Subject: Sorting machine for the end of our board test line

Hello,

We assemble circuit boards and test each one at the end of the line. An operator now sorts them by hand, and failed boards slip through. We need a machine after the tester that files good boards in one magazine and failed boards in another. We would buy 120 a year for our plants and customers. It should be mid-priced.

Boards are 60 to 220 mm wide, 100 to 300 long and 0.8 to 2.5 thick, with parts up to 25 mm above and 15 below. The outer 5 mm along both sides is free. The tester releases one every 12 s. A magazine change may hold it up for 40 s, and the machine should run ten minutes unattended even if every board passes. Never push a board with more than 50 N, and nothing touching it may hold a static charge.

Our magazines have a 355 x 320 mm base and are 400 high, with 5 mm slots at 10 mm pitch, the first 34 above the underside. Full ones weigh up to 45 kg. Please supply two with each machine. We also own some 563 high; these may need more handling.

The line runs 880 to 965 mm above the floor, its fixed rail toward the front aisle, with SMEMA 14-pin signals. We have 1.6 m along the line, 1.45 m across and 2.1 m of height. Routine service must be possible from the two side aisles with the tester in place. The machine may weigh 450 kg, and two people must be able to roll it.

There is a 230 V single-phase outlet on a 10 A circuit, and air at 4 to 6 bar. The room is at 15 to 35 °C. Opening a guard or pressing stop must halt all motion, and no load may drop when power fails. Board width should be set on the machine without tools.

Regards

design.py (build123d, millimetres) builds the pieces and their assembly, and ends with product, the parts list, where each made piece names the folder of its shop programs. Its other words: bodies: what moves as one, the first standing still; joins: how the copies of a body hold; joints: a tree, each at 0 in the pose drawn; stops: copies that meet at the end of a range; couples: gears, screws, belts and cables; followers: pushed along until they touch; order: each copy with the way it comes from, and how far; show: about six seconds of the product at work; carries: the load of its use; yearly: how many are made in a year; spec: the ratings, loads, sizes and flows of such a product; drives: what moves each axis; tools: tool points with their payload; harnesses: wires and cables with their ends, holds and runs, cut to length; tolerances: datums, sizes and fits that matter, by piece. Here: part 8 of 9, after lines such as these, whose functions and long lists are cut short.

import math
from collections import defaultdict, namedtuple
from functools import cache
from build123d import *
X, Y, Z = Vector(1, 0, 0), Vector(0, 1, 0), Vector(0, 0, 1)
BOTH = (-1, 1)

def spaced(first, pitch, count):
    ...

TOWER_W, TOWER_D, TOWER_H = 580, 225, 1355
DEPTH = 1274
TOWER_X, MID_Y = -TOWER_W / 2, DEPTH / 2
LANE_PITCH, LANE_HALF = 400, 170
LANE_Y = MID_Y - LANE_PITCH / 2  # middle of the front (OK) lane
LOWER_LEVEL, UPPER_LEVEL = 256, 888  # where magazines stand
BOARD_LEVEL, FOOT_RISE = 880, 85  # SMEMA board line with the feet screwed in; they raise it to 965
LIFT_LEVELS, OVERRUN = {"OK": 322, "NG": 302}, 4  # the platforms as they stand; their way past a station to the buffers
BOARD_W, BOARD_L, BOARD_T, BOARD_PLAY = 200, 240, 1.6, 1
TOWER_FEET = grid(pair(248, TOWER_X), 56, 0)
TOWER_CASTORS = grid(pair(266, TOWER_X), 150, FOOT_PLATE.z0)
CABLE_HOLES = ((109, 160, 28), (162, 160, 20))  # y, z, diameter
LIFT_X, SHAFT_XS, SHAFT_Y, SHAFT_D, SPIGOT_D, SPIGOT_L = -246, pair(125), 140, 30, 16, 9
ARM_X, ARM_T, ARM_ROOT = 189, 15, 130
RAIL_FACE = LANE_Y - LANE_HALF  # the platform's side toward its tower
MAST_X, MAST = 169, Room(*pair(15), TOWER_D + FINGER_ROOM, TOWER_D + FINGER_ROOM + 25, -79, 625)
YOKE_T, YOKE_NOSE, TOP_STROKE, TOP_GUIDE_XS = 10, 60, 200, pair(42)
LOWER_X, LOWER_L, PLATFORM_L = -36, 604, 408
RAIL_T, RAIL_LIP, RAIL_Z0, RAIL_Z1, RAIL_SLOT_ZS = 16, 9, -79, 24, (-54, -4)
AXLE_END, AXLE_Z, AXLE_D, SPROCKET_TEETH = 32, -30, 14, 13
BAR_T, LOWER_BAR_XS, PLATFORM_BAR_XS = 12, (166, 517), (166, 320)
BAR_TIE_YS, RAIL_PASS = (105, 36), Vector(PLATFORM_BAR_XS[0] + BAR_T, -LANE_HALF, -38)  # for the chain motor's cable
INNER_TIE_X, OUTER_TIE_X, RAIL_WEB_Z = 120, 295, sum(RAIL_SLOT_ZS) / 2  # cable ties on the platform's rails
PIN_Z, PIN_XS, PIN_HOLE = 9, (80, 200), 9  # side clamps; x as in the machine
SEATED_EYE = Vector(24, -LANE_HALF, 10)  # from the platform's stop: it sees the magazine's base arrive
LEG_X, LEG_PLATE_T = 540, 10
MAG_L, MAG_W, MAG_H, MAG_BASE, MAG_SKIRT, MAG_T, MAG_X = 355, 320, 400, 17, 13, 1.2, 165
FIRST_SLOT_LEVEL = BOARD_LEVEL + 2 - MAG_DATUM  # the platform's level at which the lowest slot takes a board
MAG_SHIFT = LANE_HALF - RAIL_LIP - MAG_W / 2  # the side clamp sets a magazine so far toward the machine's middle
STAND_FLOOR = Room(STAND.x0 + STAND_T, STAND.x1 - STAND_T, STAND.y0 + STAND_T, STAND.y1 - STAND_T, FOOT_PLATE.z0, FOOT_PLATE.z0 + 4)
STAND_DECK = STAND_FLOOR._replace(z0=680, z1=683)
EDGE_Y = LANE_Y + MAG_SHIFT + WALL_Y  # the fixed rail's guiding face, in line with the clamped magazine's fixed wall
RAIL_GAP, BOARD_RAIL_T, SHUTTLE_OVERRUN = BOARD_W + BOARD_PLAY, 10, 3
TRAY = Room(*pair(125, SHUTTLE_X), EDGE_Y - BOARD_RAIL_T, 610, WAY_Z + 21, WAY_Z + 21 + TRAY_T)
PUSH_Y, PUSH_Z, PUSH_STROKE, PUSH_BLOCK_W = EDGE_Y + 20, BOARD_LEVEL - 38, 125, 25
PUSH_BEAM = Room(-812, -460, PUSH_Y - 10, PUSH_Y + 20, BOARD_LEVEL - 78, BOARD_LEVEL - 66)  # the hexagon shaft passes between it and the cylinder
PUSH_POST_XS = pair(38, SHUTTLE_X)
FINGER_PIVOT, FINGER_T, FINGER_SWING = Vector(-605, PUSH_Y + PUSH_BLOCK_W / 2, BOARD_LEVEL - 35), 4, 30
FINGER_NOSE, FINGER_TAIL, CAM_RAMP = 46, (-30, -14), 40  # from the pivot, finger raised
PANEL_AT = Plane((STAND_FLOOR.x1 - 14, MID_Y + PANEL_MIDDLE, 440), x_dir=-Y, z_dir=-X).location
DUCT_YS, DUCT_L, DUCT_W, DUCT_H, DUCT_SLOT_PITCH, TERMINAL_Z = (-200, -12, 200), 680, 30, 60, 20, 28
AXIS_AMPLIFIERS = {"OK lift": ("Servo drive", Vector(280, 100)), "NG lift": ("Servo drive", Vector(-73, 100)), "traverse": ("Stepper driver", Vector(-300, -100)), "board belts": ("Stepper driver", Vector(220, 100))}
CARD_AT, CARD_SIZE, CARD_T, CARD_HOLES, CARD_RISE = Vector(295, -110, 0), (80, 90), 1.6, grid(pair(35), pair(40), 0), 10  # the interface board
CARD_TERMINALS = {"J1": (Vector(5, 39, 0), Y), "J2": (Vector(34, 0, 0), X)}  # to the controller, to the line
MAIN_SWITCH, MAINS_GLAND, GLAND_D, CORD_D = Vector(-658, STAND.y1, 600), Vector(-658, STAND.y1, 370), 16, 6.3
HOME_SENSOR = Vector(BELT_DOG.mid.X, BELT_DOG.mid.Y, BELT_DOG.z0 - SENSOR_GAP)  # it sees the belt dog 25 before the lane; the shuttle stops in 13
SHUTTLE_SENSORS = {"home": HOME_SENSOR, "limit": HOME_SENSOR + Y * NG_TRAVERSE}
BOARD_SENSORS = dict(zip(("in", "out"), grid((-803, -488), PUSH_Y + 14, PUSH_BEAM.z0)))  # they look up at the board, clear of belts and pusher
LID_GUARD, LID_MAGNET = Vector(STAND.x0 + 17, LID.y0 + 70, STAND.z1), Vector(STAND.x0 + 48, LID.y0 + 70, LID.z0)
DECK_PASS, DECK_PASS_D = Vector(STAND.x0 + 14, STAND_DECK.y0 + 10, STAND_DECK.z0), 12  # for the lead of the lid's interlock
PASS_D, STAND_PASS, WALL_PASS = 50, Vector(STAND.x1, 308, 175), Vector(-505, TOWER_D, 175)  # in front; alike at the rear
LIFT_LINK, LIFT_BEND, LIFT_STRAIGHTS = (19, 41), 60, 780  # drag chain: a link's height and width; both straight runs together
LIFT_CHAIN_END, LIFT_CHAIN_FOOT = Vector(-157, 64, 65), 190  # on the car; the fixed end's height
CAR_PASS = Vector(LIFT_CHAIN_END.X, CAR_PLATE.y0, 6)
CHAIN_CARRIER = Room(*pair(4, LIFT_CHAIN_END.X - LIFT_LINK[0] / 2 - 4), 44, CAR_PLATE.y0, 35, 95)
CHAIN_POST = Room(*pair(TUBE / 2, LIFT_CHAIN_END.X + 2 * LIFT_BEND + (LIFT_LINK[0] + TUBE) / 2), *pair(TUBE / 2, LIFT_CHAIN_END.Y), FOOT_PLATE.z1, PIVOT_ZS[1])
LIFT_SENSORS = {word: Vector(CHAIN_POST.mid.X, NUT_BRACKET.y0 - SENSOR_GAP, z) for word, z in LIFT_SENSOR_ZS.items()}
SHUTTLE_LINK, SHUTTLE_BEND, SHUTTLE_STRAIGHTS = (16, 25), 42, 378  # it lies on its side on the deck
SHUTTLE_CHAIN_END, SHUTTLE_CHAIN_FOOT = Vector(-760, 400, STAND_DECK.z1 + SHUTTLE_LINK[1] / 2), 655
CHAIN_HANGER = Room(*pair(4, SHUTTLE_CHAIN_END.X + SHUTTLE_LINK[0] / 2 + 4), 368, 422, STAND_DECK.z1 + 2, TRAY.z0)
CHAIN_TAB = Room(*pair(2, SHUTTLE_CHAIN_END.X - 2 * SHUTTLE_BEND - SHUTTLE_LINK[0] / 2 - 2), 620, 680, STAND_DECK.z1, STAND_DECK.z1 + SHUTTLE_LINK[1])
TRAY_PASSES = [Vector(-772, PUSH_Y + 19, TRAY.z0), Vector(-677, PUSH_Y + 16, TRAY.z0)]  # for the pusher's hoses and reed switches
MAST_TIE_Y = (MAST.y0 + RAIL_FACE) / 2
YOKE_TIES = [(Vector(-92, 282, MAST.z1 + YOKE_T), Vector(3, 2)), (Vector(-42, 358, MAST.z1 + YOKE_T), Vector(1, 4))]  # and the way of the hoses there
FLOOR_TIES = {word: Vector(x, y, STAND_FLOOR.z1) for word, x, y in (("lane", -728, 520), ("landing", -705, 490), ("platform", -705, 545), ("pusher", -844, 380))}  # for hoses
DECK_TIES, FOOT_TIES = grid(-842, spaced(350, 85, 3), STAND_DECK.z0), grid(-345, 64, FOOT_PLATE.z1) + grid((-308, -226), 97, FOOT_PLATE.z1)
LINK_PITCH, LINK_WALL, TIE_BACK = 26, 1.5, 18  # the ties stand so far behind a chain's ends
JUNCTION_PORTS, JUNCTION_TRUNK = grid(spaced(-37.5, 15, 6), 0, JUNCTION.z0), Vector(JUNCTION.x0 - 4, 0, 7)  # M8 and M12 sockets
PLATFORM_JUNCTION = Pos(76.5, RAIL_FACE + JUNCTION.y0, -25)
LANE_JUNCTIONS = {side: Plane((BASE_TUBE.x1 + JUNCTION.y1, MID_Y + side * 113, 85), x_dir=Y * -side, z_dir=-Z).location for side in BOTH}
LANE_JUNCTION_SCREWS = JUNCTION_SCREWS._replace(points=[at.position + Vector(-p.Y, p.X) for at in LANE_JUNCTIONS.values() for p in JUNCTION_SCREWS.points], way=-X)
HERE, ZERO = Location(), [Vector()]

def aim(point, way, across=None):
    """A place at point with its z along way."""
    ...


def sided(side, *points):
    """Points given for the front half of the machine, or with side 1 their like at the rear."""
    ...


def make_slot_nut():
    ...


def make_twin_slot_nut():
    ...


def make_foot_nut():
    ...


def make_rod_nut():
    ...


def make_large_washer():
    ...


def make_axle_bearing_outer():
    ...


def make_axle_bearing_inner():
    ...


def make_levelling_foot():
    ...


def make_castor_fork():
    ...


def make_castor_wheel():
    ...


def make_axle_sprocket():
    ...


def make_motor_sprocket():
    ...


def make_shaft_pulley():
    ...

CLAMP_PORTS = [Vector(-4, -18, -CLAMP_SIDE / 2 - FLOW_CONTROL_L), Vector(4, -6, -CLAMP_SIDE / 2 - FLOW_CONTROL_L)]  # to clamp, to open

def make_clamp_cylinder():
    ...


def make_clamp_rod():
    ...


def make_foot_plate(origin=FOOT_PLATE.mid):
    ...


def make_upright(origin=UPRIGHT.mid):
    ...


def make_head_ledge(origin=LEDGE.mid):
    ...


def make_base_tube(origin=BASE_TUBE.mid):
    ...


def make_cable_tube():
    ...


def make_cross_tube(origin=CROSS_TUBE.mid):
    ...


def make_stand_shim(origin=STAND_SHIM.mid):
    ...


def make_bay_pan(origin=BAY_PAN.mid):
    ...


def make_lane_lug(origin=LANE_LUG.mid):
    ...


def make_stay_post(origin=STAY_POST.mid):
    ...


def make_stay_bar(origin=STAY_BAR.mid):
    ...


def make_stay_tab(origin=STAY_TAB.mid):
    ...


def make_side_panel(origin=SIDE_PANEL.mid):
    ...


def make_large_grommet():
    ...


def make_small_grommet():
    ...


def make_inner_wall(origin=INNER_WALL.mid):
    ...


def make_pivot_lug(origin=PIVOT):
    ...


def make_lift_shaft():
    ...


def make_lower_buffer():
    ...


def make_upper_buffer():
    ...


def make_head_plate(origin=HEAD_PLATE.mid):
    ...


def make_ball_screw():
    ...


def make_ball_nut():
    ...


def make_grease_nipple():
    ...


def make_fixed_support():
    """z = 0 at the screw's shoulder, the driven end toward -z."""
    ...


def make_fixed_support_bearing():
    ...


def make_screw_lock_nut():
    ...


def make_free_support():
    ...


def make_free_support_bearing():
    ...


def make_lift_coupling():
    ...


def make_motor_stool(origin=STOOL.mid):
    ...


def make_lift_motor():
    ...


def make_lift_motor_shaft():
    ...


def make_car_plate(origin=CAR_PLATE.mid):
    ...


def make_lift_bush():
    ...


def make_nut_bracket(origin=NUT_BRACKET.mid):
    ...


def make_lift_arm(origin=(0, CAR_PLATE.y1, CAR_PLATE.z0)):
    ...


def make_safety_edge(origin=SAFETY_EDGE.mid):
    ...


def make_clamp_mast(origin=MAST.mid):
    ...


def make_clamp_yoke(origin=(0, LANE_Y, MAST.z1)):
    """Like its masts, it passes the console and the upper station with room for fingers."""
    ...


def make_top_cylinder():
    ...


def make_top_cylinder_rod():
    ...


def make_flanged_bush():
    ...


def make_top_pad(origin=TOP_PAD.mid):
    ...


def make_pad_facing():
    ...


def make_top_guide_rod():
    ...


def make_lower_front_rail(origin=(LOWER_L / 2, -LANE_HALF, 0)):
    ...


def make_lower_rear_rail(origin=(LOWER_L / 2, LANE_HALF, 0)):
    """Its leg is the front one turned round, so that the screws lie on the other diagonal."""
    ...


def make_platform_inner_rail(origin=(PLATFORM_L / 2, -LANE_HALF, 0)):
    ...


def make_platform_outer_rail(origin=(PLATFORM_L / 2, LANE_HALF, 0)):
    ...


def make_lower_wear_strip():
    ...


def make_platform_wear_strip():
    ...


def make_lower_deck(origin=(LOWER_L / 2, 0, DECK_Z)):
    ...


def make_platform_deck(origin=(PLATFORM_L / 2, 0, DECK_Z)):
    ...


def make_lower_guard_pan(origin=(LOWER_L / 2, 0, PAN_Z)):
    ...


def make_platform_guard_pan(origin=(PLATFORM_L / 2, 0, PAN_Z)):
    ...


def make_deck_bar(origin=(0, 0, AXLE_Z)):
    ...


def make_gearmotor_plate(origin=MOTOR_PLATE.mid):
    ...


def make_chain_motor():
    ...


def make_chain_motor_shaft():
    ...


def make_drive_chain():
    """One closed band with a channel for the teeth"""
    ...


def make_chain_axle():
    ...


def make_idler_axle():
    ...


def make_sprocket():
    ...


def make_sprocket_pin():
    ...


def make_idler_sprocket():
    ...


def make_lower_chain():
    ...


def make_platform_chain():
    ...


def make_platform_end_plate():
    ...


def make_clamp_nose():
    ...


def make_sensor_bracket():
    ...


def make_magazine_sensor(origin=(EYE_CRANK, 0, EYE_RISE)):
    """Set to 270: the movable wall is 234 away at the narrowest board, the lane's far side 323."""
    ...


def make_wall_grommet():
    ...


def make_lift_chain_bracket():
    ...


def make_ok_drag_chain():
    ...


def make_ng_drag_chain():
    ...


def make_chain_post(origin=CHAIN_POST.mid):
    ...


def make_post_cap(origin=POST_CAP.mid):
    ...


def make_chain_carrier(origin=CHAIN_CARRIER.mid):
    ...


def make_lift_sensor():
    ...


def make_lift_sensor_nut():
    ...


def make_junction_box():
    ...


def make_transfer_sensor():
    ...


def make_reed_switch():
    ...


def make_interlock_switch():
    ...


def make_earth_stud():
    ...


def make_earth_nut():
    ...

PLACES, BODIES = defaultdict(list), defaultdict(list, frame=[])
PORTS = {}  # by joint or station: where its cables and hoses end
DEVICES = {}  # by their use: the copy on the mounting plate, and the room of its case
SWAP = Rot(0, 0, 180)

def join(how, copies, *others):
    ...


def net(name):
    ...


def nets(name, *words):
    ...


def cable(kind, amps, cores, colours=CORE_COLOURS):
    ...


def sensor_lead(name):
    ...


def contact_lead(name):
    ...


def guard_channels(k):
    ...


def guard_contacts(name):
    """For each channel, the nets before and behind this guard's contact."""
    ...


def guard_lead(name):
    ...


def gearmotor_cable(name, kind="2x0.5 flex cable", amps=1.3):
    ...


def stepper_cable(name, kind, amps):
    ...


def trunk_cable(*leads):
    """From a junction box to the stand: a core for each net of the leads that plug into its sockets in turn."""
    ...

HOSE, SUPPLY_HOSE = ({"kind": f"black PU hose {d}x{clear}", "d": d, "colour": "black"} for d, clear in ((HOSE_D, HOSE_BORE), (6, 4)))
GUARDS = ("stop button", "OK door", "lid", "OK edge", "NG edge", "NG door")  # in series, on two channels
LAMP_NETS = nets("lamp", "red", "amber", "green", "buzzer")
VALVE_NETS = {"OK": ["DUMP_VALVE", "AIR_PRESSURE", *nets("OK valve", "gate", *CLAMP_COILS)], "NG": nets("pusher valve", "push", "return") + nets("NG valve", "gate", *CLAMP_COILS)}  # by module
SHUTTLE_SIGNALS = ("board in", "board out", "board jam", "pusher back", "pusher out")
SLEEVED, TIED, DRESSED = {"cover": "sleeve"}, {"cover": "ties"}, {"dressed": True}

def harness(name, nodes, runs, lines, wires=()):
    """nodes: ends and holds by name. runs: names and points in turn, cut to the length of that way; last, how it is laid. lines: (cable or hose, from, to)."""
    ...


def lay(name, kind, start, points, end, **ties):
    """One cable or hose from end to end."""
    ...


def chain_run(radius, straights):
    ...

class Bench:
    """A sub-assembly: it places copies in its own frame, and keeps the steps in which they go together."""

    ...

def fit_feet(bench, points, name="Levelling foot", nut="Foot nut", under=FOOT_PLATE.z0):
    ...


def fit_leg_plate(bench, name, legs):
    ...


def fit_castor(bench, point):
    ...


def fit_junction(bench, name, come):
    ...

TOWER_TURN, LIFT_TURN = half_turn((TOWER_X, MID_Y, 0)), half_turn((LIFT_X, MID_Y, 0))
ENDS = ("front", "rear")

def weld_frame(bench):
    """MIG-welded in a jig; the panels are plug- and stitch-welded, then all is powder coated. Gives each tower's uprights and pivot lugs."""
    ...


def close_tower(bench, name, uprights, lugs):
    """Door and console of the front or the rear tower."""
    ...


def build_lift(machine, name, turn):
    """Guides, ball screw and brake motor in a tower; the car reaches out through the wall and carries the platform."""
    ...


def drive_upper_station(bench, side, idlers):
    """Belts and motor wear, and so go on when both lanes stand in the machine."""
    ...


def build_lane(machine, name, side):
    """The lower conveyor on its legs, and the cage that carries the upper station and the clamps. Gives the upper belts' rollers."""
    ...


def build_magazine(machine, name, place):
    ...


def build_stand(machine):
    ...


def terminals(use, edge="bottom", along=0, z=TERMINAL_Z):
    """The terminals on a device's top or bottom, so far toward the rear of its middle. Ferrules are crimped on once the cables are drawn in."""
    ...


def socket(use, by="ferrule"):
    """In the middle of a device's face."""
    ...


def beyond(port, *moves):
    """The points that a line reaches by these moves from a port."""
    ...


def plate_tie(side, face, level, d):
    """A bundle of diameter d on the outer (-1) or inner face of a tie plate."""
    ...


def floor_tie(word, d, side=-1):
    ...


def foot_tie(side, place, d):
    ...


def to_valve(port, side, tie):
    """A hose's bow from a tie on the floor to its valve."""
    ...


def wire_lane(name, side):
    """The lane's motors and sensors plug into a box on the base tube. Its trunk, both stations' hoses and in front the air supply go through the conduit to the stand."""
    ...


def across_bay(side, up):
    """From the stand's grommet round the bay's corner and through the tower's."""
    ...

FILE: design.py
def wire_tower(name, side, turn):
    """From the stand up the chain post: the lift's motor and sensors, the door's interlock, and in front the console."""
    tower, machine, k, lift = Bench(name, turn * Pos(LIFT_X, 0)), Bench(name), (side + 3) // 2, f"{name} lift"
    d, y = 17.5 - 2.5 * side, CHAIN_POST.mid.Y
    x = CHAIN_POST.x1 + d / 2 + 1.5
    ties = {f"post {n}": tower.tie(f"Chain post-{k}", (x, y, z), Z) for n, z in enumerate([*spaced(175, 133, 6), 945, 1020], 1)}
    ties["top"] = tower.tie(f"Chain post-{k}", (x - 4, y + 6, CHAIN_POST.z1 - 8), Z)
    low, *_, high, _, door, top = ties
    nodes = {**ties, "terminals": terminals(f"{name} row", along=-side * 43), "stand": plate_tie(side, -1, 1, d), "foot plate": foot_tie(side, side < 0, d), "interlock": PORTS[f"{name} door"]}
    down, up = ([(-215, 112, 140), (-150, 97, 92)], [(-30, 97, 88), (x - 6, 88, 112), (x, 69, 145)]) if side < 0 else ([(215, 95, 130), (170, 68, 90)], [(60, y, 86), (x + 8, y, 125)])
    runs = [
        ["stand", *sided(side, (-712, 450, 120), (-685, 505, 100), (-642, 521, 94), (-626, 522, 110)), "terminals", TIED],
        ["stand", *sided(side, (-706, 335, 130), (-665, 311, 165)), *across_bay(side, 9), *sided(side, (-497, 160, 176)), *tower.route(*down), "foot plate", *tower.route(*up), low, SLEEVED],
        [*ties, SLEEVED],
        [door, *tower.route((x + 4, y - 8, 1050), (x + 16, 51, 1085), (x + 10, 49, 1104)), "interlock"],
    ]
    lines = [(guard_lead(f"{name} door"), "terminals", "interlock")]
    for word, face in LIFT_SENSORS.items():
        nodes[f"{word} sensor"] = PORTS[f"{lift} {word}"]
        runs.append([high if word == "high" else low, *tower.route((x - 2, y - 14, face.Z - 36), (0, 26, face.Z - 20), (face.X + 3, 20, face.Z - 5)), f"{word} sensor"])
        lines.append((sensor_lead(f"{lift} {word}"), "terminals", f"{word} sensor"))
    power = cable("6x0.5 screened cable", 2.8, [*nets(lift, "U", "V", "W", "brake", "brake return"), "PE"], "brown black grey red white green-yellow")
    encoder = cable("4x0.25 screened cable", 0.2, nets(f"{name} encoder", "5V", "0V", "P", "N"), "red black green yellow")
    for n, (word, kind) in enumerate((("power", power), ("encoder", encoder))):
        nodes[word], z = PORTS[lift][n], PORTS[lift][n]["at"][2]
        nodes[f"drive {word}"] = end = terminals(lift, z=108 + 26 * n)
        bow = [top, *tower.route((x - 2, y + 2, 1140), (8, 58, z - 44), (1, 67, z - 10))] if n else [door, *tower.route((x + 10, y, 1090), (x, 50, z - 46), (0, 59, z - 10))]
        runs += [[f"drive {word}", *beyond(end, (0, 0, -290), (0, side * 22, -340)), "stand"], [*bow, word]]
        lines.append((kind, f"drive {word}", word))
    if side < 0:
        floor = {f"floor {n}": machine.clip("Stand floor-1", (-668, at, STAND_FLOOR.z1 + 2.7), Y) for n, at in enumerate(spaced(690, -95, 3), 1)}
        nodes |= {"controller": socket("PLC", "RJ45"), **floor}
        runs.append(["controller", *beyond(nodes["controller"], (-48, 0, -8), (-56, -4, -50), (-14, -20, -215), (0, -50, -256)), *floor, [-674, 472, 78], [-710, 415, 114], "stand"])
        for word, kind, start, way in (
            ("screen data", {"kind": "Cat5 patch cable", "d": 5, "amps": 0.1}, "controller", [(-250, 50, 1165), (-310, 70, 1200), (-352, 88, 1225)]),
            ("screen supply", cable("2x0.25 cable", 0.25, ["+24V", "0V"], "brown blue"), "terminals", [(-245, 58, 1165), (-300, 72, 1210), (-326, 82, 1240)]),
            ("start button", contact_lead("start"), "terminals", [(-222, 62, 1165), (-150, 90, 1215), (-116, 106, 1250)]),
            ("stop button", guard_lead("stop button"), "terminals", [(-222, 68, 1165), (-150, 150, 1225), (-124, 186, 1270)]),
            ("lamp", cable("5x0.25 cable", 0.15, ["0V", *LAMP_NETS]), "terminals", [(-250, 62, 1165), (-420, 140, 1215), (-510, 185, 1270), (-523, 190, 1320)]),
        ):
            nodes[word] = PORTS[word]
            runs.append([top, *tower.route((x - 4, y + 4, 1125)), *machine.route(*way), word])
            lines.append((kind, start, word))
    harness(f"{name} tower", nodes, runs, lines)

    hinge = Bench(name, (HERE, TOWER_TURN)[k - 1])
    bond(f"{ENDS[k - 1]} door earth", PORTS[f"{ENDS[k - 1]} hinge earth"], hinge.route((-42, 46, 445), (-72, 26, 480), (-50, 9, 520)))
    bond(f"{ENDS[k - 1]} console earth", PORTS[f"{ENDS[k - 1]} head earth"], hinge.route((-20, 76, 1108), (-42, 100, 1130), (-14, 126, 1160)))


def wire_lid():
    """The interlock's lead runs down the stand's front wall."""
    stand, (x, y, z), wall = Bench("lid"), DECK_PASS, STAND_FLOOR.y0 + 2.6
    over = {f"hood wall {n}": stand.clip("Stand body-1", (x, wall, up), Z) for n, up in enumerate(spaced(990, -130, 3), 1)}
    under = {f"wall {n}": stand.clip("Stand body-1", (-827, wall, up), Z) for n, up in enumerate(spaced(600, -120, 5), 1)}
    corner = stand.clip("Stand floor-1", (-735, 296, STAND_FLOOR.z1 + 2.6), (3, 1, 0))
    route = [[LID_GUARD.X, wall + 36, 1045], [x, wall + 10, 1028], *over, [x, y, z + 10], [x, y, z - 16], [-829, wall, 628], *under, [-814, wall + 6, 82]]
    route += [[-775, 283, 71], "corner", [-698, 318, 71], [-690, 350, 78], "stand", [-688, 408, 80], [-660, 432, 88], [-632, 440, 110]]
    lay("lid", guard_lead("lid"), PORTS["lid"] | {"after": "@hood"}, route, terminals("OK row", along=-39), **over, **under, corner=corner, stand=plate_tie(-1, 1, 0, 4.8))


def bond(name, source, points):
    """An earth wire to the stud of this name."""
    harness(name, {"a": source, "b": PORTS[name]}, [["a", *points, "b"]], [], [["PE", "a.1", "b.1", "2.5 mm2 flex green-yellow"]])


def plug_platform(car, side):
    """Each lead on the platform has its own plug in the junction box, and none is held by the guard pan. Gives the leads, socket by socket."""
    name, k, leads, face, yoke_z = car.name, (side + 3) // 2, {}, LANE_Y + LANE_HALF, MAST.z1 + YOKE_T
    bar_x, pass_x, outer_x = (along - PLATFORM_L / 2 for along in (PLATFORM_BAR_XS[0], RAIL_PASS.X, OUTER_TIE_X))
    uses = ("platform chains", "edge A", "edge B", "platform loaded") if side < 0 else ("platform chains", "platform loaded", "edge A", "edge B")
    plugs = dict(zip((*uses, "platform seated", "clamp up"), zip(PORTS[f"{name} platform sockets"], JUNCTION_PORTS)))
    on_bench, mast_x = {"after": f"Platform chain-{2 * k}"}, MAST_X - MAST.x1 - 2

    def below(word, *points):
        """Their x counts from this plug."""
        return car.route(*[(PLATFORM_JUNCTION.position.X + plugs[word][1].X + x, y, z) for x, y, z in points])

    def plug_in(word, kind, points, **holds):
        leads[word] = kind
        lay(f"{name} {word}", kind, plugs[word][0], points, PORTS[f"{name} {word}"], **holds)

    def rail_clip(x, z, d):
        return car.clip(f"Platform inner rail-{k}", (x, RAIL_FACE - (d + 0.5) / 2, z), X)

    bar = {f"bar {n}": car.tie(f"Deck bar-{2 * k - 1}", (bar_x, LANE_Y - out, AXLE_Z - 14), Y) | on_bench for n, out in enumerate(BAR_TIE_YS, 1)}
    way = below("platform chains", (-8, 256, -88), (-30, 248, -92)) + car.route((-12, 238, -72), (pass_x + 3, 240, -48), (pass_x, 260, RAIL_PASS.Z), (pass_x, 285, RAIL_PASS.Z), (bar_x + 4, 314, -44))
    plug_in("platform chains", gearmotor_cable(f"{name} platform"), [*way, *bar, *car.route((bar_x, 450, -44), (-50, 474, -41))], **bar)

    mast = {f"mast {n}": car.tie(f"Clamp mast-{2 * k}", (mast_x, MAST_TIE_Y, up), Z) for n, up in enumerate(spaced(50, 135, 5), 1)}
    foot = car.clip(f"Clamp mast-{2 * k}", (mast_x, MAST_TIE_Y, -55), Z) | {"after": f"Clamp mast-{2 * k}"}
    yoke = car.clip(f"Clamp yoke-{k}", (70, 300, yoke_z + 2), (-3, 2))
    barrel = {f"barrel {n}": car.tie(f"Top cylinder-{k}", (10.8, LANE_Y, up), Z) for n, up in enumerate((720, 815), 1)}
    way = [*below("clamp up", (6, 258, -86), (30, 258, -86)), "foot", *mast, *car.route((mast_x - 3, MAST_TIE_Y, MAST.z1 + 3), (136, 260, yoke_z + 12), (108, 275, yoke_z + 6)), "yoke"]
    way += [*car.route((28, 350, yoke_z + 3), (20, 410, yoke_z + 8), (14, 433, yoke_z + 45)), *barrel, *car.route((13, 430, 862), (14, 416, 900), (2, 414, 916), (-10, 430, 908))]
    plug_in("clamp up", contact_lead(f"{name} clamp up"), way, foot=foot, yoke=yoke, **mast, **barrel)

    edge = {f"rail {n}": car.clip(f"Platform inner rail-{k}", (x, RAIL_FACE + 8, RAIL_Z0 - 4.4), X) for n, x in enumerate((112,) if side < 0 else (-10, -102), 1)}
    contacts = {word: cable("2x0.25 cable", 0.05, cores) for word, cores in zip(("edge A", "edge B"), guard_contacts(f"{name} edge"))}
    nodes = {**edge, "edge": PORTS[f"{name} edge"], **{word: plugs[word][0] for word in contacts}}
    runs = [[word, *below(word, (-side * 4, 260, -89), (-side * 20, 270, -94)), "rail 1"] for word in contacts]
    harness(f"{name} edge", nodes, [*runs, [*edge, *car.route((-side * 132, 273, -86), (-side * 158, 261, -106)), "edge"]], [(kind, word, "edge") for word, kind in contacts.items()])
    leads |= contacts

    if side > 0:  # its magazine sensor is on the inner rail
        way = [*below("platform loaded", (-8, 259, -94), (-40, 262, -99), (-72, 264, -76)), "rail", *car.route((-88, 260, -66), (-104, 246, -36), (-116, 244, 10), (-124, 244, 36), (-138, 248, 45))]
        plug_in("platform loaded", sensor_lead(f"{name} platform loaded"), way, rail=rail_clip(-55, -69, 3.5))

    outer = ["platform seated"] + ["platform loaded"] * (side < 0)
    arm = {f"arm {n}": car.clip(f"Lift arm-{2 * k}", (ARM_X - ARM_T / 2 - 2.6 + 0.6 * side, at, RAIL_Z0 - 12), Y) for n, at in enumerate(spaced(LANE_Y - 115, 115, 3), 1)}
    nodes = {**arm, "outer rail": car.tie(f"Platform outer rail-{k}", (outer_x, face + 2.9 - 0.6 * side, RAIL_WEB_Z), Z) | on_bench}
    nodes["lip"] = car.clip(f"Platform outer rail-{k}", (side * 145, face + 2, SEATED_EYE.Z), X)
    runs = [[*arm, *car.route((168, 588, -91), (130, 607, -90), (98, 613, -70)), "outer rail"]]
    if side < 0:
        nodes["web"] = car.clip(f"Platform outer rail-{k}", (-20, face + 3, RAIL_WEB_Z), X)
        runs.append(["outer rail", *car.route((outer_x - 6, face + 4, -8), (outer_x - 28, face + 4, -10), (28, face + 3, -28)), "web", *car.route((-60, face + 3, -24), (-110, face + 3, 7)), "lip", outer[0]])
        runs.append(["web", *car.route((-40, face + 6, -18), (-34, 615, 4), (-2, 626, 22), (27, 631, 38)), outer[1]])
    else:
        runs.append(["outer rail", *car.route((outer_x + 5, face + 3, -4), (outer_x + 26, face + 2, SEATED_EYE.Z)), "lip", outer[0]])
    for word in outer:
        nodes |= {word: PORTS[f"{name} {word}"], f"{word} plug": plugs[word][0]}
        runs.append([f"{word} plug", *below(word, (6, 263, -90), (34, 276, -97)), *car.route((168, 294, -93)), "arm 1"])
    leads |= {word: sensor_lead(f"{name} {word}") for word in outer}
    harness(f"{name} outer rail", nodes, runs, [(leads[word], f"{word} plug", word) for word in outer])
    return [leads[word] for word in plugs]


def wire_platform(name, side, turn):
    """From the stand through the lift's drag chain: the clamps' hoses, and the trunk of the platform's junction box."""
    tower, k = Bench(name, turn * Pos(LIFT_X, 0)), (side + 3) // 2
    car, (x, y, z), mast_x, yoke_z = tower.at(Pos(0, 0, LIFT_LEVELS[name])), LIFT_CHAIN_END, MAST.x1 - MAST_X + 4, MAST.z1 + YOKE_T
    mast = {f"mast {n}": car.tie(f"Clamp mast-{2 * k - 1}", (mast_x, MAST_TIE_Y, up), Z) for n, up in enumerate(spaced(110, 120, 5), 1)}
    yoke = {f"yoke {n}": car.tie(f"Clamp yoke-{k}", p + Z * 4.5, along) for n, (p, along) in enumerate(YOKE_TIES, 1)}
    barrel = {f"barrel {n}": car.tie(f"Top cylinder-{k}", (0, LANE_Y - 12.2, up), Z) for n, up in enumerate((700, 830), 1)}
    nodes = {
        "terminals": terminals(f"{name} row", along=side * 55),
        "box": PORTS[f"{name} platform trunk"] | {"after": f"Junction box-{k}"},
        "landing": floor_tie("landing", 9.6, side),
        "floor": floor_tie("platform", 9.6, side),
        "stand": plate_tie(side, 1, 1, 12.6),
        "foot plate": foot_tie(side, side > 0, 13.6),
        "foot": tower.tie(f"Chain post-{k}", (CHAIN_POST.x0 - 8, y, LIFT_CHAIN_FOOT - TIE_BACK), Z),
        "head": car.tie(f"Chain carrier-{k}", (CHAIN_CARRIER.x1 + 8, y, z - TIE_BACK), Z),
        "platform": car.tie(None, (x, 195, CAR_PASS.Z), Y),
        "rail": car.tie(f"Platform inner rail-{k}", (INNER_TIE_X - PLATFORM_L / 2, RAIL_FACE - 6.2, RAIL_WEB_Z), X) | {"after": f"Platform chain-{2 * k}"},
        **mast,
        **yoke,
        **barrel,
    }
    down, up = ([(-200, 84, 92), (-160, 66, 81)], [(-64, y, 90), (-40, y, 125)]) if side < 0 else ([(200, 104, 92), (140, 97, 80)], [(-48, 96, 83), (-66, 86, 100), (-56, 69, 122), (-39, y, 148)])
    behind = {"behind post": foot_tie(side, 2, 13.6)} if side > 0 else {}
    nodes |= behind
    runs = [
        ["stand", *sided(side, (-682, 405, 108), (-652, 422, 100), (-628, 424, 112)), "terminals"],
        ["stand", *sided(side, (-694, 410, 108), (-703, 455, 78)), "landing", "floor"],
        ["stand", *sided(side, (-684, 338, 125), (-645, 314, 150)), *across_bay(side, -10), *sided(side, (-495, 150, 140)), *tower.route(*down), "foot plate", *behind, *tower.route(*up), "foot", SLEEVED],
        chain_run(LIFT_BEND, LIFT_STRAIGHTS),
        ["head", *car.route((x - 3, y + 11, 20), (x, y + 50, CAR_PASS.Z)), "platform"],
        ["platform", *car.route((x + 3, 228, -3), (x + 32, 254, -24)), "rail", "box"],
        ["platform", *car.route((x - 2, 226, 14), (x - 2, 241, 44), (mast_x, 250, 80)), *mast, *car.route((mast_x + 3, MAST_TIE_Y, MAST.z1 + 3), (-134, 259, yoke_z + 14), (-114, 268, yoke_z + 12)), "yoke 1", *car.route((-58, 314, yoke_z + 5)), "yoke 2"],
        ["yoke 2", *car.route((-20, 400, yoke_z + 8), (-1, 421, yoke_z + 32)), *barrel],
    ]
    lines = [(trunk_cable(*plug_platform(car, side)), "terminals", "box")]
    ways = {
        "side": [["rail", *car.route((-66, 261, -18), (-48, RAIL_FACE + port.Y, PIN_Z - port.X - 6))] for port in CLAMP_PORTS],
        "top": [["barrel 2", *car.route((-12, 422, 860), (-44, 434, 884), (-36, 456, 889))], ["yoke 2", *car.route((-46, 382, yoke_z + 4), (-64, 425, yoke_z + 6), (-48, 456, yoke_z + 8))]],
    }
    for n, clamp in enumerate(ways):
        for m, line in enumerate(("clamp", "open")):
            valve, cylinder = f"{clamp} {line} valve", f"{clamp} {line}"
            nodes[valve], nodes[cylinder] = PORTS["valves"][::-side][2 + n][m], PORTS[f"{name} {clamp} clamp"][m]
            runs += [["floor", *to_valve(nodes[valve], side, nodes["floor"]), valve], [*ways[clamp][m], cylinder]]
            lines.append((HOSE, valve, cylinder))
    harness(f"{name} platform", nodes, runs, lines)


def deck_clip(x, y, d, along=Y):
    return Bench("").clip("Stand deck-1", (x, y, STAND_DECK.z0 - (d + 0.5) / 2), along)

def wire_shuttle():
    """The traverse motor's cable; and through the drag chain the board belts' cable, the pusher's hoses and the sensors' leads."""
    machine, (x, y, z), driver = Bench("shuttle"), SHUTTLE_CHAIN_END, socket("traverse")
    lay("Traverse motor", stepper_cable("traverse", "4x0.5 screened cable", 3), driver, beyond(driver, (-45, 0, 8), (-68, 0, 60), (-58, 8, 220), (-51, 35, 266)), PORTS["shuttle"])
    (push, back), (inlet, outlet) = PORTS["valves"][4], PORTS["reducer"]
    lay("Pusher supply", HOSE, push, beyond(push, (28, 0, 8), (28, -8, 55), (-40, -25, 62), (-72, -45, 25), (-70, -75, 2)), inlet)
    foot_x, pass_y, eye_y, hose_x = CHAIN_TAB.x1 + 8, TRAY_PASSES[1].Y, BOARD_SENSORS["out"].Y, FLOOR_TIES["pusher"].X
    wall = {f"wall {n}": machine.clip("Stand body-1", (hose_x, STAND_FLOOR.y0 + 3.7, up), Z) for n, up in enumerate(spaced(130, 110, 5), 1)}
    tray = {f"tray {n}": machine.clip("Shuttle tray-1", (x - 10, at, TRAY.z0 - 2.7), Y) | {"after": "Chain hanger-1"} for n, at in enumerate((440, 560), 1)}
    beam = {f"beam {n}": machine.clip("Pusher beam-1", (at, eye_y, PUSH_BEAM.z0 - 3.2), X) | {"after": "Board sensor-2"} for n, at in enumerate((-635, -550), 1)}
    nodes = {
        "driver": socket("board belts"),
        "signals": terminals("shuttle row", "top"),
        "motor": PORTS["board belts"],
        "push valve": outlet,
        "return valve": back,
        **dict(zip(("push", "return"), PORTS["pusher"])),
        **{word: PORTS[word] for word in SHUTTLE_SIGNALS},
        "floor": floor_tie("pusher", 6.8),
        **wall,
        **{word: machine.tie("Stand deck-1", p - Z * off, Y) for word, p, off in zip(("deck 1", "deck 2", "stand"), DECK_TIES, (4.2, 4.2, 6.5))},
        "turn": deck_clip(-790, 468, 10, X),
        "leads 1": deck_clip(-700, 620, 8, X + Y),
        "leads 2": deck_clip(-735, 540, 8),
        "foot": machine.tie("Chain tab-1", (foot_x, SHUTTLE_CHAIN_FOOT - TIE_BACK, z), Y),
        "head": machine.tie("Chain hanger-1", (CHAIN_HANGER.x0 - 6, y - TIE_BACK, z), Y) | {"after": "Chain hanger-1"},
        **tray,
        **beam,
        "post": machine.tie("Pusher post-1", (PUSH_POST_XS[0] - 9, PUSH_Y + 12.5, 772), Z),
        "far post": machine.tie("Pusher post-2", (PUSH_POST_XS[1] + 5, PUSH_Y + 13, 771), Z),
    }
    runs = [
        ["driver", *beyond(nodes["driver"], (-38, 0, 8), (-56, -6, 60), (-78, -38, 122)), "turn", [-822, 472, 674], [-839, 492, 674], "stand"],
        ["signals", *beyond(nodes["signals"], (-8, 0, 28), (-40, -1, 40), (-54, -4, 84)), "leads 1", [-728, 582, 675], "leads 2", [-742, 490, 675], [-764, 471, 675], "turn"],
        ["push valve", *beyond(outlet, (-2, -40, -2)), "floor"],
        ["return valve", *beyond(back, (28, 0, 10), (26, -14, 56), (-12, -80, 50), (-45, -150, -5)), "floor"],
        ["floor", [hose_x, 310, 71], [hose_x, 278, 90], *wall, [hose_x, 282, 630], [hose_x, 318, 668], "deck 1", "deck 2", "stand"],
        ["stand", [foot_x + 2, 572, 673], [foot_x + 1, 602, z - 9], "foot", SLEEVED],
        chain_run(SHUTTLE_BEND, SHUTTLE_STRAIGHTS),
        ["head", [x, 358, z + 6], [x - 4, 352, 722], [x - 8, 375, 744], *tray, [x - 4, TRAY.y1, 746], [-735, TRAY.y1 + 30, 760], "motor"],
        ["head", *machine.route((-768, 354, 712), TRAY_PASSES[0]), "post", SLEEVED],
        ["post", [-774, 352, 792], [-800, 358, 802], [-836, 355, 808], "push"],
        ["head", *machine.route((-745, 358, 714), (-702, pass_y + 6, 728), TRAY_PASSES[1]), "far post", *beyond(nodes["return"], (-1, 1, -36), (0, 2.5, -20)), "return"],
        ["post", *machine.route((-770, 354, 796), (-771, 356, 820), (-778, 346, 848), (-794, 334, 855)), "pusher back"],
        ["post", *machine.route((-767, 354, 796), (-764, 356, 820), (-754, 346, 848), (-732, 334, 855)), "pusher out"],
        ["post", *machine.route((-772, eye_y, 788), (-782, eye_y, 797)), "board in"],
        ["far post", *machine.route((-675, eye_y, 789), (-662, eye_y, 798)), *beam, "board out"],
        ["beam 2", *machine.route((-522, eye_y - 6, 798), (-494, 322, 798), (-474, 322, 798)), "board jam"],
    ]
    lines = [(stepper_cable("board belts", "4x0.25 flex cable", 1.7), "driver", "motor"), (HOSE, "push valve", "push"), (HOSE, "return valve", "return")]
    harness("Shuttle", nodes, runs, lines + [((sensor_lead if "board" in word else contact_lead)(word), "signals", word) for word in SHUTTLE_SIGNALS])


def wire_stand():
    """The mains cord, the frame's earth, the line's signals, the valves, and the shuttle's home and limit sensors."""
    x, y, z = MAINS_GLAND
    nodes = {
        "supply": {"by": "open", "at": [x, y + 80, z], "out": [0, -1, 0]},
        "gland": {"by": "Mains gland-1", "at": [x, y + 12, z], "along": [0, 1, 0]},
        "jacket": {"by": "strip", "at": [x, y - 25, z], "along": [0, -1, 0]},
        "switch": PORTS["switch in"],
        "stud": PORTS["supply earth"],
        "wall": Bench("").clip("Stand body-1", (x, STAND_FLOOR.y1 - 2.5, z + 110), Z),
    }
    runs = [
        ["supply", "gland", "jacket"],
        ["jacket", [x, y - 46, z + 10], [x, y - 40, z + 45], [x, y - 8, z + 85], "wall", [x, y - 10, z + 140], [x, y - 37, z + 178], "switch"],
        ["jacket", [x + 4, y - 52, z + 4], [x + 16, y - 94, z + 24], [x + 28, y - 66, z + 85], [x + 28, y - 10, z + 128], "stud"],  # the earth core is the last to pull tight
    ]
    wires = [["L", "jacket.1", "switch.1", "1 mm2 brown", 2.5], ["N", "jacket.2", "switch.2", "1 mm2 blue", 2.5], ["PE", "jacket.3", "stud.1", "1 mm2 green-yellow"]]
    harness("Mains", nodes, runs, [(cable("3x1 flex cable", 2.5, ["L", "N", "PE"], "brown blue green-yellow"), "supply", "jacket")], wires)
    bond("frame earth", PORTS["stand earth"], sided(1, (-640, 252, 71), (-636, 278, 110), (-620, 290, 163), (-596, 293, 175), (-570, 292, 175), (-558, 280, 154)))
    bond("cover earth", socket("earth row"), [[-700, 548, 546], [-750, 548, 480], [-805, 548, 420], [-850, 548, 445]])

    smema = {1: "READY_A", 2: "READY_B", 3: "AVAILABLE_IN", 4: "0V", 7: "FAILED_IN", 8: "0V"}  # by the socket's pins
    wires = [[word, f"board.{k}", f"socket.{pin}", "0.25 mm2 orange", 0.02] for k, (pin, word) in enumerate(smema.items(), 1)]
    harness("Line signals", {"board": PORTS["J2"], "socket": PORTS["line socket"]}, [["board", *beyond(PORTS["J2"], (-8, -60, -20)), "socket", {"cover": "sleeve"}]], [], wires)

    plug, row = PORTS["valve plug"], terminals("valve row", along=-6)
    lay("Valves", cable("25x0.14 cable", 0.15, ["0V", "+24V", *VALVE_NETS["OK"], *VALVE_NETS["NG"]]), row, beyond(row, (-6, 6, -36), (-50, 45, -52)) + beyond(plug, (85, 60, 12), (45, 98, 4), (6, 74, 0)), plug)

    for word, side, y in zip(SHUTTLE_SENSORS, BOTH, (540, 765)):
        row, lead = terminals("shuttle row", "top", side * 60), PORTS[f"shuttle {word}"]
        route = [*beyond(lead, (0, -side * 6, -20), (6, -side * 32, -18), (14, -side * 56, 16)), "deck", *beyond(row, (-52, side * 20, 88), (-42, side * 4, 42), (-8, 0, 28))]
        lay(f"Shuttle {word}", sensor_lead(f"shuttle {word}"), lead, route, row, deck=deck_clip(HOME_SENSOR.X + 20, y, 3.5))


SIGNAL, MAINS_POLES, EARTH = ("0.25 mm2 dark blue", 0.02), {"L": ("1 mm2 brown", 2.5), "N": ("1 mm2 light blue", 2.5)}, ("1.5 mm2 green-yellow", 0)


def mains_circuits():
    """The wires in the upper duct: nets, their wire and current, and the devices that they run to in turn."""
    for pole, wire in MAINS_POLES.items():
        yield [f"{pole}_SWITCHED"], *wire, "switch out", "breaker"
        yield [f"{pole}_LINK"], *wire, "first contactor", "second contactor"
        yield [f"{pole}_DRIVES"], *wire, "filter", "NG lift", "OK lift"
    for use in ("plate earth", "filter", "supply", "NG lift", "OK lift"):
        yield ["PE"], *EARTH, "earth row", use
    yield ["0V>PE"], *EARTH, "supply", "earth row"
    yield ["+24V_SUPPLY", "0V"], "4 mm2 dark blue", 14.2, "supply", "protector"


def control_circuits():
    """In the middle duct; mains wires lie only in its rear end."""
    for pole, wire in MAINS_POLES.items():
        yield [f"{pole}_FUSED"], *wire, "breaker", "first contactor", "supply"
        yield [f"{pole}_SAFE"], *wire, "second contactor", "filter"
    yield ["+24V_LOGIC", "0V_LOGIC"], "0.5 mm2 dark blue", 0.9, "protector", "PLC", "safety relay"  # PLC 0.5, safety relay 0.1, contactor coils 0.3
    yield ["+24V", "0V"], "0.5 mm2 dark blue", 1.4, "protector", "NG module", "shuttle row", "OK module", "J1"  # sensors 0.68, screen 0.25, lamp 0.17, island 0.15, modules and board 0.15
    yield ["CHANNELS_ON", "CHANNELS_RESET"], *SIGNAL, "protector", "PLC"
    for word, size, amps, *loads in (  # a channel of the protector and a contact of the safety relay for each
        ("OK", 0.75, 3.2, "OK relays"),
        ("NG", 0.75, 3.2, "NG relays"),
        ("STEPPERS", 0.75, 4.7, "traverse", "board belts"),
        ("COILS", 0.5, 0.8, "NG lift", "NG module", "OK module", "OK lift"),
    ):
        wire = f"{size} mm2 dark blue", amps
        yield [f"+24V_{word}"], *wire, "protector", "safety relay"
        yield [f"+24V_{word}_SAFE"], *wire, "safety relay", *loads
        yield [f"0V_{word}"], *wire, "protector", *loads
    yield ["CONTACTORS_ON", "CONTACTORS_0V"], "0.25 mm2 dark blue", 0.3, "safety relay", "second contactor", "first contactor"
    loop = ["PLC", "first contactor", "second contactor", "safety relay"]  # the reset passes both contactors' break contacts
    for k, ends in enumerate(zip(loop, loop[1:])):
        yield [f"RESET_{k}"], *SIGNAL, *ends
    yield [*map(net, SHUTTLE_SIGNALS), *nets("shuttle", "home", "limit")], *SIGNAL, "shuttle row", "NG module"
    yield ["READY", "AVAILABLE", "FAILED"], *SIGNAL, "OK module", "J1"
    for axis in AXIS_AMPLIFIERS:
        yield nets(axis, "step", "way", "alarm"), *SIGNAL, "PLC", axis


def field_circuits():
    """In the lower duct, to the terminal rows."""
    for k, *ends in ((0, "safety relay", "OK row"), (GUARDS.index("NG edge"), "OK row", "NG row"), (len(GUARDS), "NG row", "safety relay")):  # the others are bridges on the rows
        yield guard_channels(k), *SIGNAL, *ends
    yield ["GUARDS_SHUT"], *SIGNAL, "safety relay", "PLC"
    yield ["START", *LAMP_NETS], *SIGNAL, "OK row", "OK module"
    yield ["+24V", "0V"], "0.5 mm2 dark blue", 0.2, "OK module", "valve row"
    for name in LIFT_LEVELS:
        module, relays, row, motors = f"{name} module", f"{name} relays", f"{name} row", nets(name, *[f"{station} {way}" for station in ("lower", "platform", "upper") for way in ("in", "out")])
        yield ["+24V", "0V"], "0.5 mm2 dark blue", 0.6, module, row
        yield nets(name, "lower end", "lower loaded", "upper loaded", "upper gap", "platform loaded", "platform seated", "clamp up") + nets(f"{name} lift", *LIFT_SENSORS), *SIGNAL, row, module
        yield VALVE_NETS[name], *SIGNAL, module, "valve row"
        yield [f"RUN_{motor}" for motor in motors], *SIGNAL, module, relays
        yield motors, "0.5 mm2 dark blue", 1.3, relays, row


def wire_duct(name, number, circuits):
    """Each device's wires enter the duct by the nearest slot."""
    panel, y, pins, slots, wires, nodes = Bench("panel", PANEL_AT), DUCT_YS[number - 1], defaultdict(dict), {}, [], {}

    def pin(use, word, other):
        key = other if use == "earth row" else word  # each earth wire has a clamp of its own
        return f"{use}.{pins[use].setdefault(key, len(pins[use]) + 1)}"

    for names, size, amps, *uses in circuits:
        wires += [[word, pin(a, word, b), pin(b, word, a), size, amps] for word in names for a, b in zip(uses, uses[1:])]
    from_wall = {"switch out": [(-440, y + 12, 78), (-385, y + 4, 36)], "plate earth": [(-366, y + 37, TERMINAL_Z), (-358, y, TERMINAL_Z)]}
    for use in pins:
        if use in DEVICES:
            middle = DEVICES[use][1].mid
            slots[use] = round(middle.X / DUCT_SLOT_PITCH) * DUCT_SLOT_PITCH
            nodes[use] = terminals(use, "top" if middle.Y < y else "bottom", middle.X - slots[use])
        else:
            nodes[use], slots[use] = PORTS[use], -DUCT_L // 2 if use in from_wall else round(CARD_AT.X + CARD_TERMINALS[use][0].X)
    forks = {x: f"duct at {x + DUCT_L // 2}" for x in sorted(slots.values())[1:-1]}
    nodes |= {fork: panel.tie(None, (x, y, TERMINAL_Z), X) for x, fork in forks.items()}
    runs = [[*forks.values(), {"in": f"Wiring duct-{number}"} | DRESSED]]
    for use, x in slots.items():
        fork = min(forks, key=lambda at: abs(at - x))
        runs.append([use, *panel.route(*from_wall.get(use, [(x, y, TERMINAL_Z)] * (x != fork))), forks[fork], DRESSED])
    harness(name, nodes, runs, [], wires)


BOARD_X = -670  # middle of the board as it waits on the shuttle


def build_machine():
    machine = Bench("machine")
    towers = weld_frame(machine)
    for turn in (HERE, TOWER_TURN):
        fit_feet(machine.at(turn), TOWER_FEET)
        for point in TOWER_CASTORS:
            fit_castor(machine.at(turn), point)
    for panel, x, out, rear in ((towers[0][2][0], 0, X, False), (towers[0][2][1], -TOWER_W, -X, False), (towers[1][2][1], 0, X, True)):
        for grommet, (y, z, _) in zip(("Large grommet", "Small grommet"), CABLE_HOLES):
            join("snap", machine.put(grommet, aim((x, DEPTH - y if rear else y, z), out), out * 10), panel)
    for k, way in enumerate((Y, -Y)):
        join("snap", machine.put("Wall grommet", aim(WALL_PASS + Y * k * (DEPTH - 2 * TOWER_D), way), way * 10), f"Inner wall-{k + 1}")
    build_lift(machine, "OK", HERE)
    build_lift(machine, "NG", LIFT_TURN)
    for name, side in zip(LIFT_LEVELS, BOTH):
        fit_junction(machine.at(LANE_JUNCTIONS[side]), f"{name} lane", Y * -side * 20)
    machine.screws(LANE_JUNCTION_SCREWS)
    rollers = [build_lane(machine, name, side) for name, side in zip(LIFT_LEVELS, BOTH)]
    for name, side, idlers in zip(LIFT_LEVELS, BOTH, rollers):
        drive_upper_station(Bench(f"{name} upper", Pos(0, MID_Y + side * LANE_PITCH / 2), steps=machine.steps), side, idlers)
    fit_leg_plate(machine.at(Pos(LEG_X, LANE_Y) * SWAP), "Twin leg plate", 2)
    close_tower(machine, "front", *towers[0][:2])
    close_tower(machine.at(TOWER_TURN), "rear", *towers[1][:2])
    build_stand(machine)
    for number, (word, circuits) in enumerate((("field", field_circuits), ("control", control_circuits), ("mains", mains_circuits)), 1):
        wire_duct(f"Panel {word}", number, circuits())
    for name, side, turn in zip(LIFT_LEVELS, BOTH, (HERE, LIFT_TURN)):
        wire_lane(name, side)
        wire_tower(name, side, turn)
        wire_platform(name, side, turn)
    wire_lid()
    wire_shuttle()
    wire_stand()
    build_magazine(machine, "OK", Pos(MAG_X, LANE_Y + MAG_SHIFT, UPPER_LEVEL))
    build_magazine(machine, "NG", Pos(MAG_X, LANE_Y + LANE_PITCH - MAG_SHIFT, UPPER_LEVEL))
    place = Vector(BOARD_X, EDGE_Y + RAIL_GAP / 2, BOARD_LEVEL)
    machine.at(body="board").put("Circuit board", Pos(place), -X * 330)
    machine.joint("board", "slide", place, -X, (-BOARD_RUN, 400), on="shuttle", loose=True, after={"OK lift": FIRST_SLOT_LEVEL - LIFT_LEVELS["OK"]})
    return machine.steps


BOARD_RUN = FINGER_PIVOT.X + PUSH_STROKE + FINGER_NOSE - (BOARD_X - BOARD_L / 2) + 0.5
ORDER = build_machine()

if __name__ == "__main__":
    assembly = Compound(children=[
        *[place * make_foot_plate() for place in PLACES["Foot plate"]],  # Foot plate
        *[place * make_base_tube() for place in PLACES["Base tube"]],  # Base tube
        *[place * make_cross_tube() for place in PLACES["Cross tube"]],  # Cross tube
        *[place * make_cable_tube() for place in PLACES["Cable tube"]],  # Cable tube
        *[place * make_stand_shim() for place in PLACES["Stand shim"]],  # Stand shim
        *[place * make_upright() for place in PLACES["Upright"]],  # Upright
        *[place * make_head_ledge() for place in PLACES["Head ledge"]],  # Head ledge
        *[place * make_pivot_lug() for place in PLACES["Pivot lug"]],  # Pivot lug
        *[place * make_chain_post() for place in PLACES["Chain post"]],  # Chain post
        *[place * make_post_cap() for place in PLACES["Post cap"]],  # Post cap
        *[place * make_earth_stud() for place in PLACES["Earth stud"]],  # Earth stud
        *[place * make_earth_nut() for place in PLACES["Earth nut"]],  # Earth nut
        *[place * make_inner_wall() for place in PLACES["Inner wall"]],  # Inner wall
        *[place * make_side_panel() for place in PLACES["Side panel"]],  # Side panel
        *[place * make_bay_pan() for place in PLACES["Bay pan"]],  # Bay pan
        *[place * make_lane_lug() for place in PLACES["Lane lug"]],  # Lane lug
        *[place * make_stay_post() for place in PLACES["Stay post"]],  # Stay post
        *[place * make_stay_bar() for place in PLACES["Stay bar"]],  # Stay bar
        *[place * make_stay_tab() for place in PLACES["Stay tab"]],  # Stay tab
        *[place * make_levelling_foot() for place in PLACES["Levelling foot"]],  # Levelling foot
        *[place * make_foot_nut() for place in PLACES["Foot nut"]],  # Foot nut
        *[place * make_castor_fork() for place in PLACES["Castor fork"]],  # Castor fork
        *[place * make_castor_wheel() for place in PLACES["Castor wheel"]],  # Castor wheel
        *[place * make_large_grommet() for place in PLACES["Large grommet"]],  # Large grommet
        *[place * make_small_grommet() for place in PLACES["Small grommet"]],  # Small grommet
        *[place * make_wall_grommet() for place in PLACES["Wall grommet"]],  # Wall grommet
        *[place * make_free_support() for place in PLACES["Free support"]],  # Free support
        *[place * make_free_support_bearing() for place in PLACES["Free support bearing"]],  # Free support bearing
        *[place * make_lift_shaft() for place in PLACES["Lift shaft"]],  # Lift shaft
        *[place * make_large_washer() for place in PLACES["Large washer"]],  # Large washer
        *[place * make_lower_buffer() for place in PLACES["Lower buffer"]],  # Lower buffer
        *[place * make_car_plate() for place in PLACES["Car plate"]],  # Car plate
        *[place * make_lift_bush() for place in PLACES["Lift bush"]],  # Lift bush
        *[place * make_nut_bracket() for place in PLACES["Nut bracket"]],  # Nut bracket
        *[place * make_chain_carrier() for place in PLACES["Chain carrier"]],  # Chain carrier
        *[place * make_ball_screw() for place in PLACES["Ball screw"]],  # Ball screw
        *[place * make_ball_nut() for place in PLACES["Ball nut"]],  # Ball nut
        *[place * make_grease_nipple() for place in PLACES["Grease nipple"]],  # Grease nipple
        *[place * make_upper_buffer() for place in PLACES["Upper buffer"]],  # Upper buffer
        *[place * make_head_plate() for place in PLACES["Head plate"]],  # Head plate
        *[place * make_fixed_support() for place in PLACES["Fixed support"]],  # Fixed support
        *[place * make_fixed_support_bearing() for place in PLACES["Fixed support bearing"]],  # Fixed support bearing
        *[place * make_screw_lock_nut() for place in PLACES["Screw lock nut"]],  # Screw lock nut
        *[place * make_lift_coupling() for place in PLACES["Lift coupling"]],  # Lift coupling
        *[place * make_motor_stool() for place in PLACES["Motor stool"]],  # Motor stool
        *[place * make_lift_motor() for place in PLACES["Lift motor"]],  # Lift motor
        *[place * make_lift_motor_shaft() for place in PLACES["Lift motor shaft"]],  # Lift motor shaft
        *[place * make_ok_drag_chain() for place in PLACES["OK drag chain"]],  # OK drag chain
        *[place * make_lift_chain_bracket() for place in PLACES["Lift chain bracket"]],  # Lift chain bracket
        *[place * make_lift_sensor() for place in PLACES["Lift sensor"]],  # Lift sensor
        *[place * make_lift_sensor_nut() for place in PLACES["Lift sensor nut"]],  # Lift sensor nut
        *[place * make_interlock_switch() for place in PLACES["Interlock switch"]],  # Interlock switch
        *[place * make_platform_deck() for place in PLACES["Platform deck"]],  # Platform deck
        *[place * make_deck_bar() for place in PLACES["Deck bar"]],  # Deck bar
        *[place * make_gearmotor_plate() for place in PLACES["Gearmotor plate"]],  # Gearmotor plate
        *[place * make_chain_motor() for place in PLACES["Chain motor"]],  # Chain motor
        *[place * make_chain_motor_shaft() for place in PLACES["Chain motor shaft"]],  # Chain motor shaft
        *[place * make_shaft_pulley() for place in PLACES["Shaft pulley"]],  # Shaft pulley
        *[place * make_platform_inner_rail() for place in PLACES["Platform inner rail"]],  # Platform inner rail
        *[place * make_chain_axle() for place in PLACES["Chain axle"]],  # Chain axle
        *[place * make_axle_sprocket() for place in PLACES["Axle sprocket"]],  # Axle sprocket
        *[place * make_motor_sprocket() for place in PLACES["Motor sprocket"]],  # Motor sprocket
        *[place * make_idler_axle() for place in PLACES["Idler axle"]],  # Idler axle
        *[place * make_idler_sprocket() for place in PLACES["Idler sprocket"]],  # Idler sprocket
        *[place * make_sprocket() for place in PLACES["Sprocket"]],  # Sprocket
        *[place * make_sprocket_pin() for place in PLACES["Sprocket pin"]],  # Sprocket pin
        *[place * make_axle_bearing_outer() for place in PLACES["Axle bearing outer"]],  # Axle bearing outer
        *[place * make_axle_bearing_inner() for place in PLACES["Axle bearing inner"]],  # Axle bearing inner
        *[place * make_drive_chain() for place in PLACES["Drive chain"]],  # Drive chain
        *[place * make_platform_outer_rail() for place in PLACES["Platform outer rail"]],  # Platform outer rail
        *[place * make_platform_wear_strip() for place in PLACES["Platform wear strip"]],  # Platform wear strip
        *[place * make_platform_chain() for place in PLACES["Platform chain"]],  # Platform chain
        *[place * make_platform_guard_pan() for place in PLACES["Platform guard pan"]],  # Platform guard pan
        *[place * make_slot_nut() for place in PLACES["Slot nut"]],  # Slot nut
        *[place * make_platform_end_plate() for place in PLACES["Platform end plate"]],  # Platform end plate
        *[place * make_transfer_sensor() for place in PLACES["Transfer sensor"]],  # Transfer sensor
        *[place * make_sensor_bracket() for place in PLACES["Sensor bracket"]],  # Sensor bracket
        *[place * make_magazine_sensor() for place in PLACES["Magazine sensor"]],  # Magazine sensor
        *[place * make_clamp_cylinder() for place in PLACES["Clamp cylinder"]],  # Clamp cylinder
        *[place * make_clamp_rod() for place in PLACES["Clamp rod"]],  # Clamp rod
        *[place * make_clamp_nose() for place in PLACES["Clamp nose"]],  # Clamp nose
        *[place * make_clamp_mast() for place in PLACES["Clamp mast"]],  # Clamp mast
        *[place * make_lift_arm() for place in PLACES["Lift arm"]],  # Lift arm
        *[place * make_safety_edge() for place in PLACES["Safety edge"]],  # Safety edge
        *[place * make_junction_box() for place in PLACES["Junction box"]],  # Junction box
        *[place * make_clamp_yoke() for place in PLACES["Clamp yoke"]],  # Clamp yoke
        *[place * make_flanged_bush() for place in PLACES["Flanged bush"]],  # Flanged bush
        *[place * make_top_cylinder() for place in PLACES["Top cylinder"]],  # Top cylinder
        *[place * make_top_cylinder_rod() for place in PLACES["Top cylinder rod"]],  # Top cylinder rod
        *[place * make_reed_switch() for place in PLACES["Reed switch"]],  # Reed switch
        *[place * make_rod_nut() for place in PLACES["Rod nut"]],  # Rod nut
        *[place * make_top_pad() for place in PLACES["Top pad"]],  # Top pad
        *[place * make_pad_facing() for place in PLACES["Pad facing"]],  # Pad facing
        *[place * make_top_guide_rod() for place in PLACES["Top guide rod"]],  # Top guide rod
        *[place * make_ng_drag_chain() for place in PLACES["NG drag chain"]],  # NG drag chain
        *[place * make_lower_deck() for place in PLACES["Lower deck"]],  # Lower deck
        *[place * make_lower_front_rail() for place in PLACES["Lower front rail"]],  # Lower front rail
        *[place * make_lower_rear_rail() for place in PLACES["Lower rear rail"]],  # Lower rear rail
        *[place * make_lower_wear_strip() for place in PLACES["Lower wear strip"]],  # Lower wear strip
        *[place * make_lower_chain() for place in PLACES["Lower chain"]],  # Lower chain
        *[place * make_lower_guard_pan() for place in PLACES["Lower guard pan"]],  # Lower guard pan
        *[place * make_twin_slot_nut() for place in PLACES["Twin slot nut"]],  # Twin slot nut
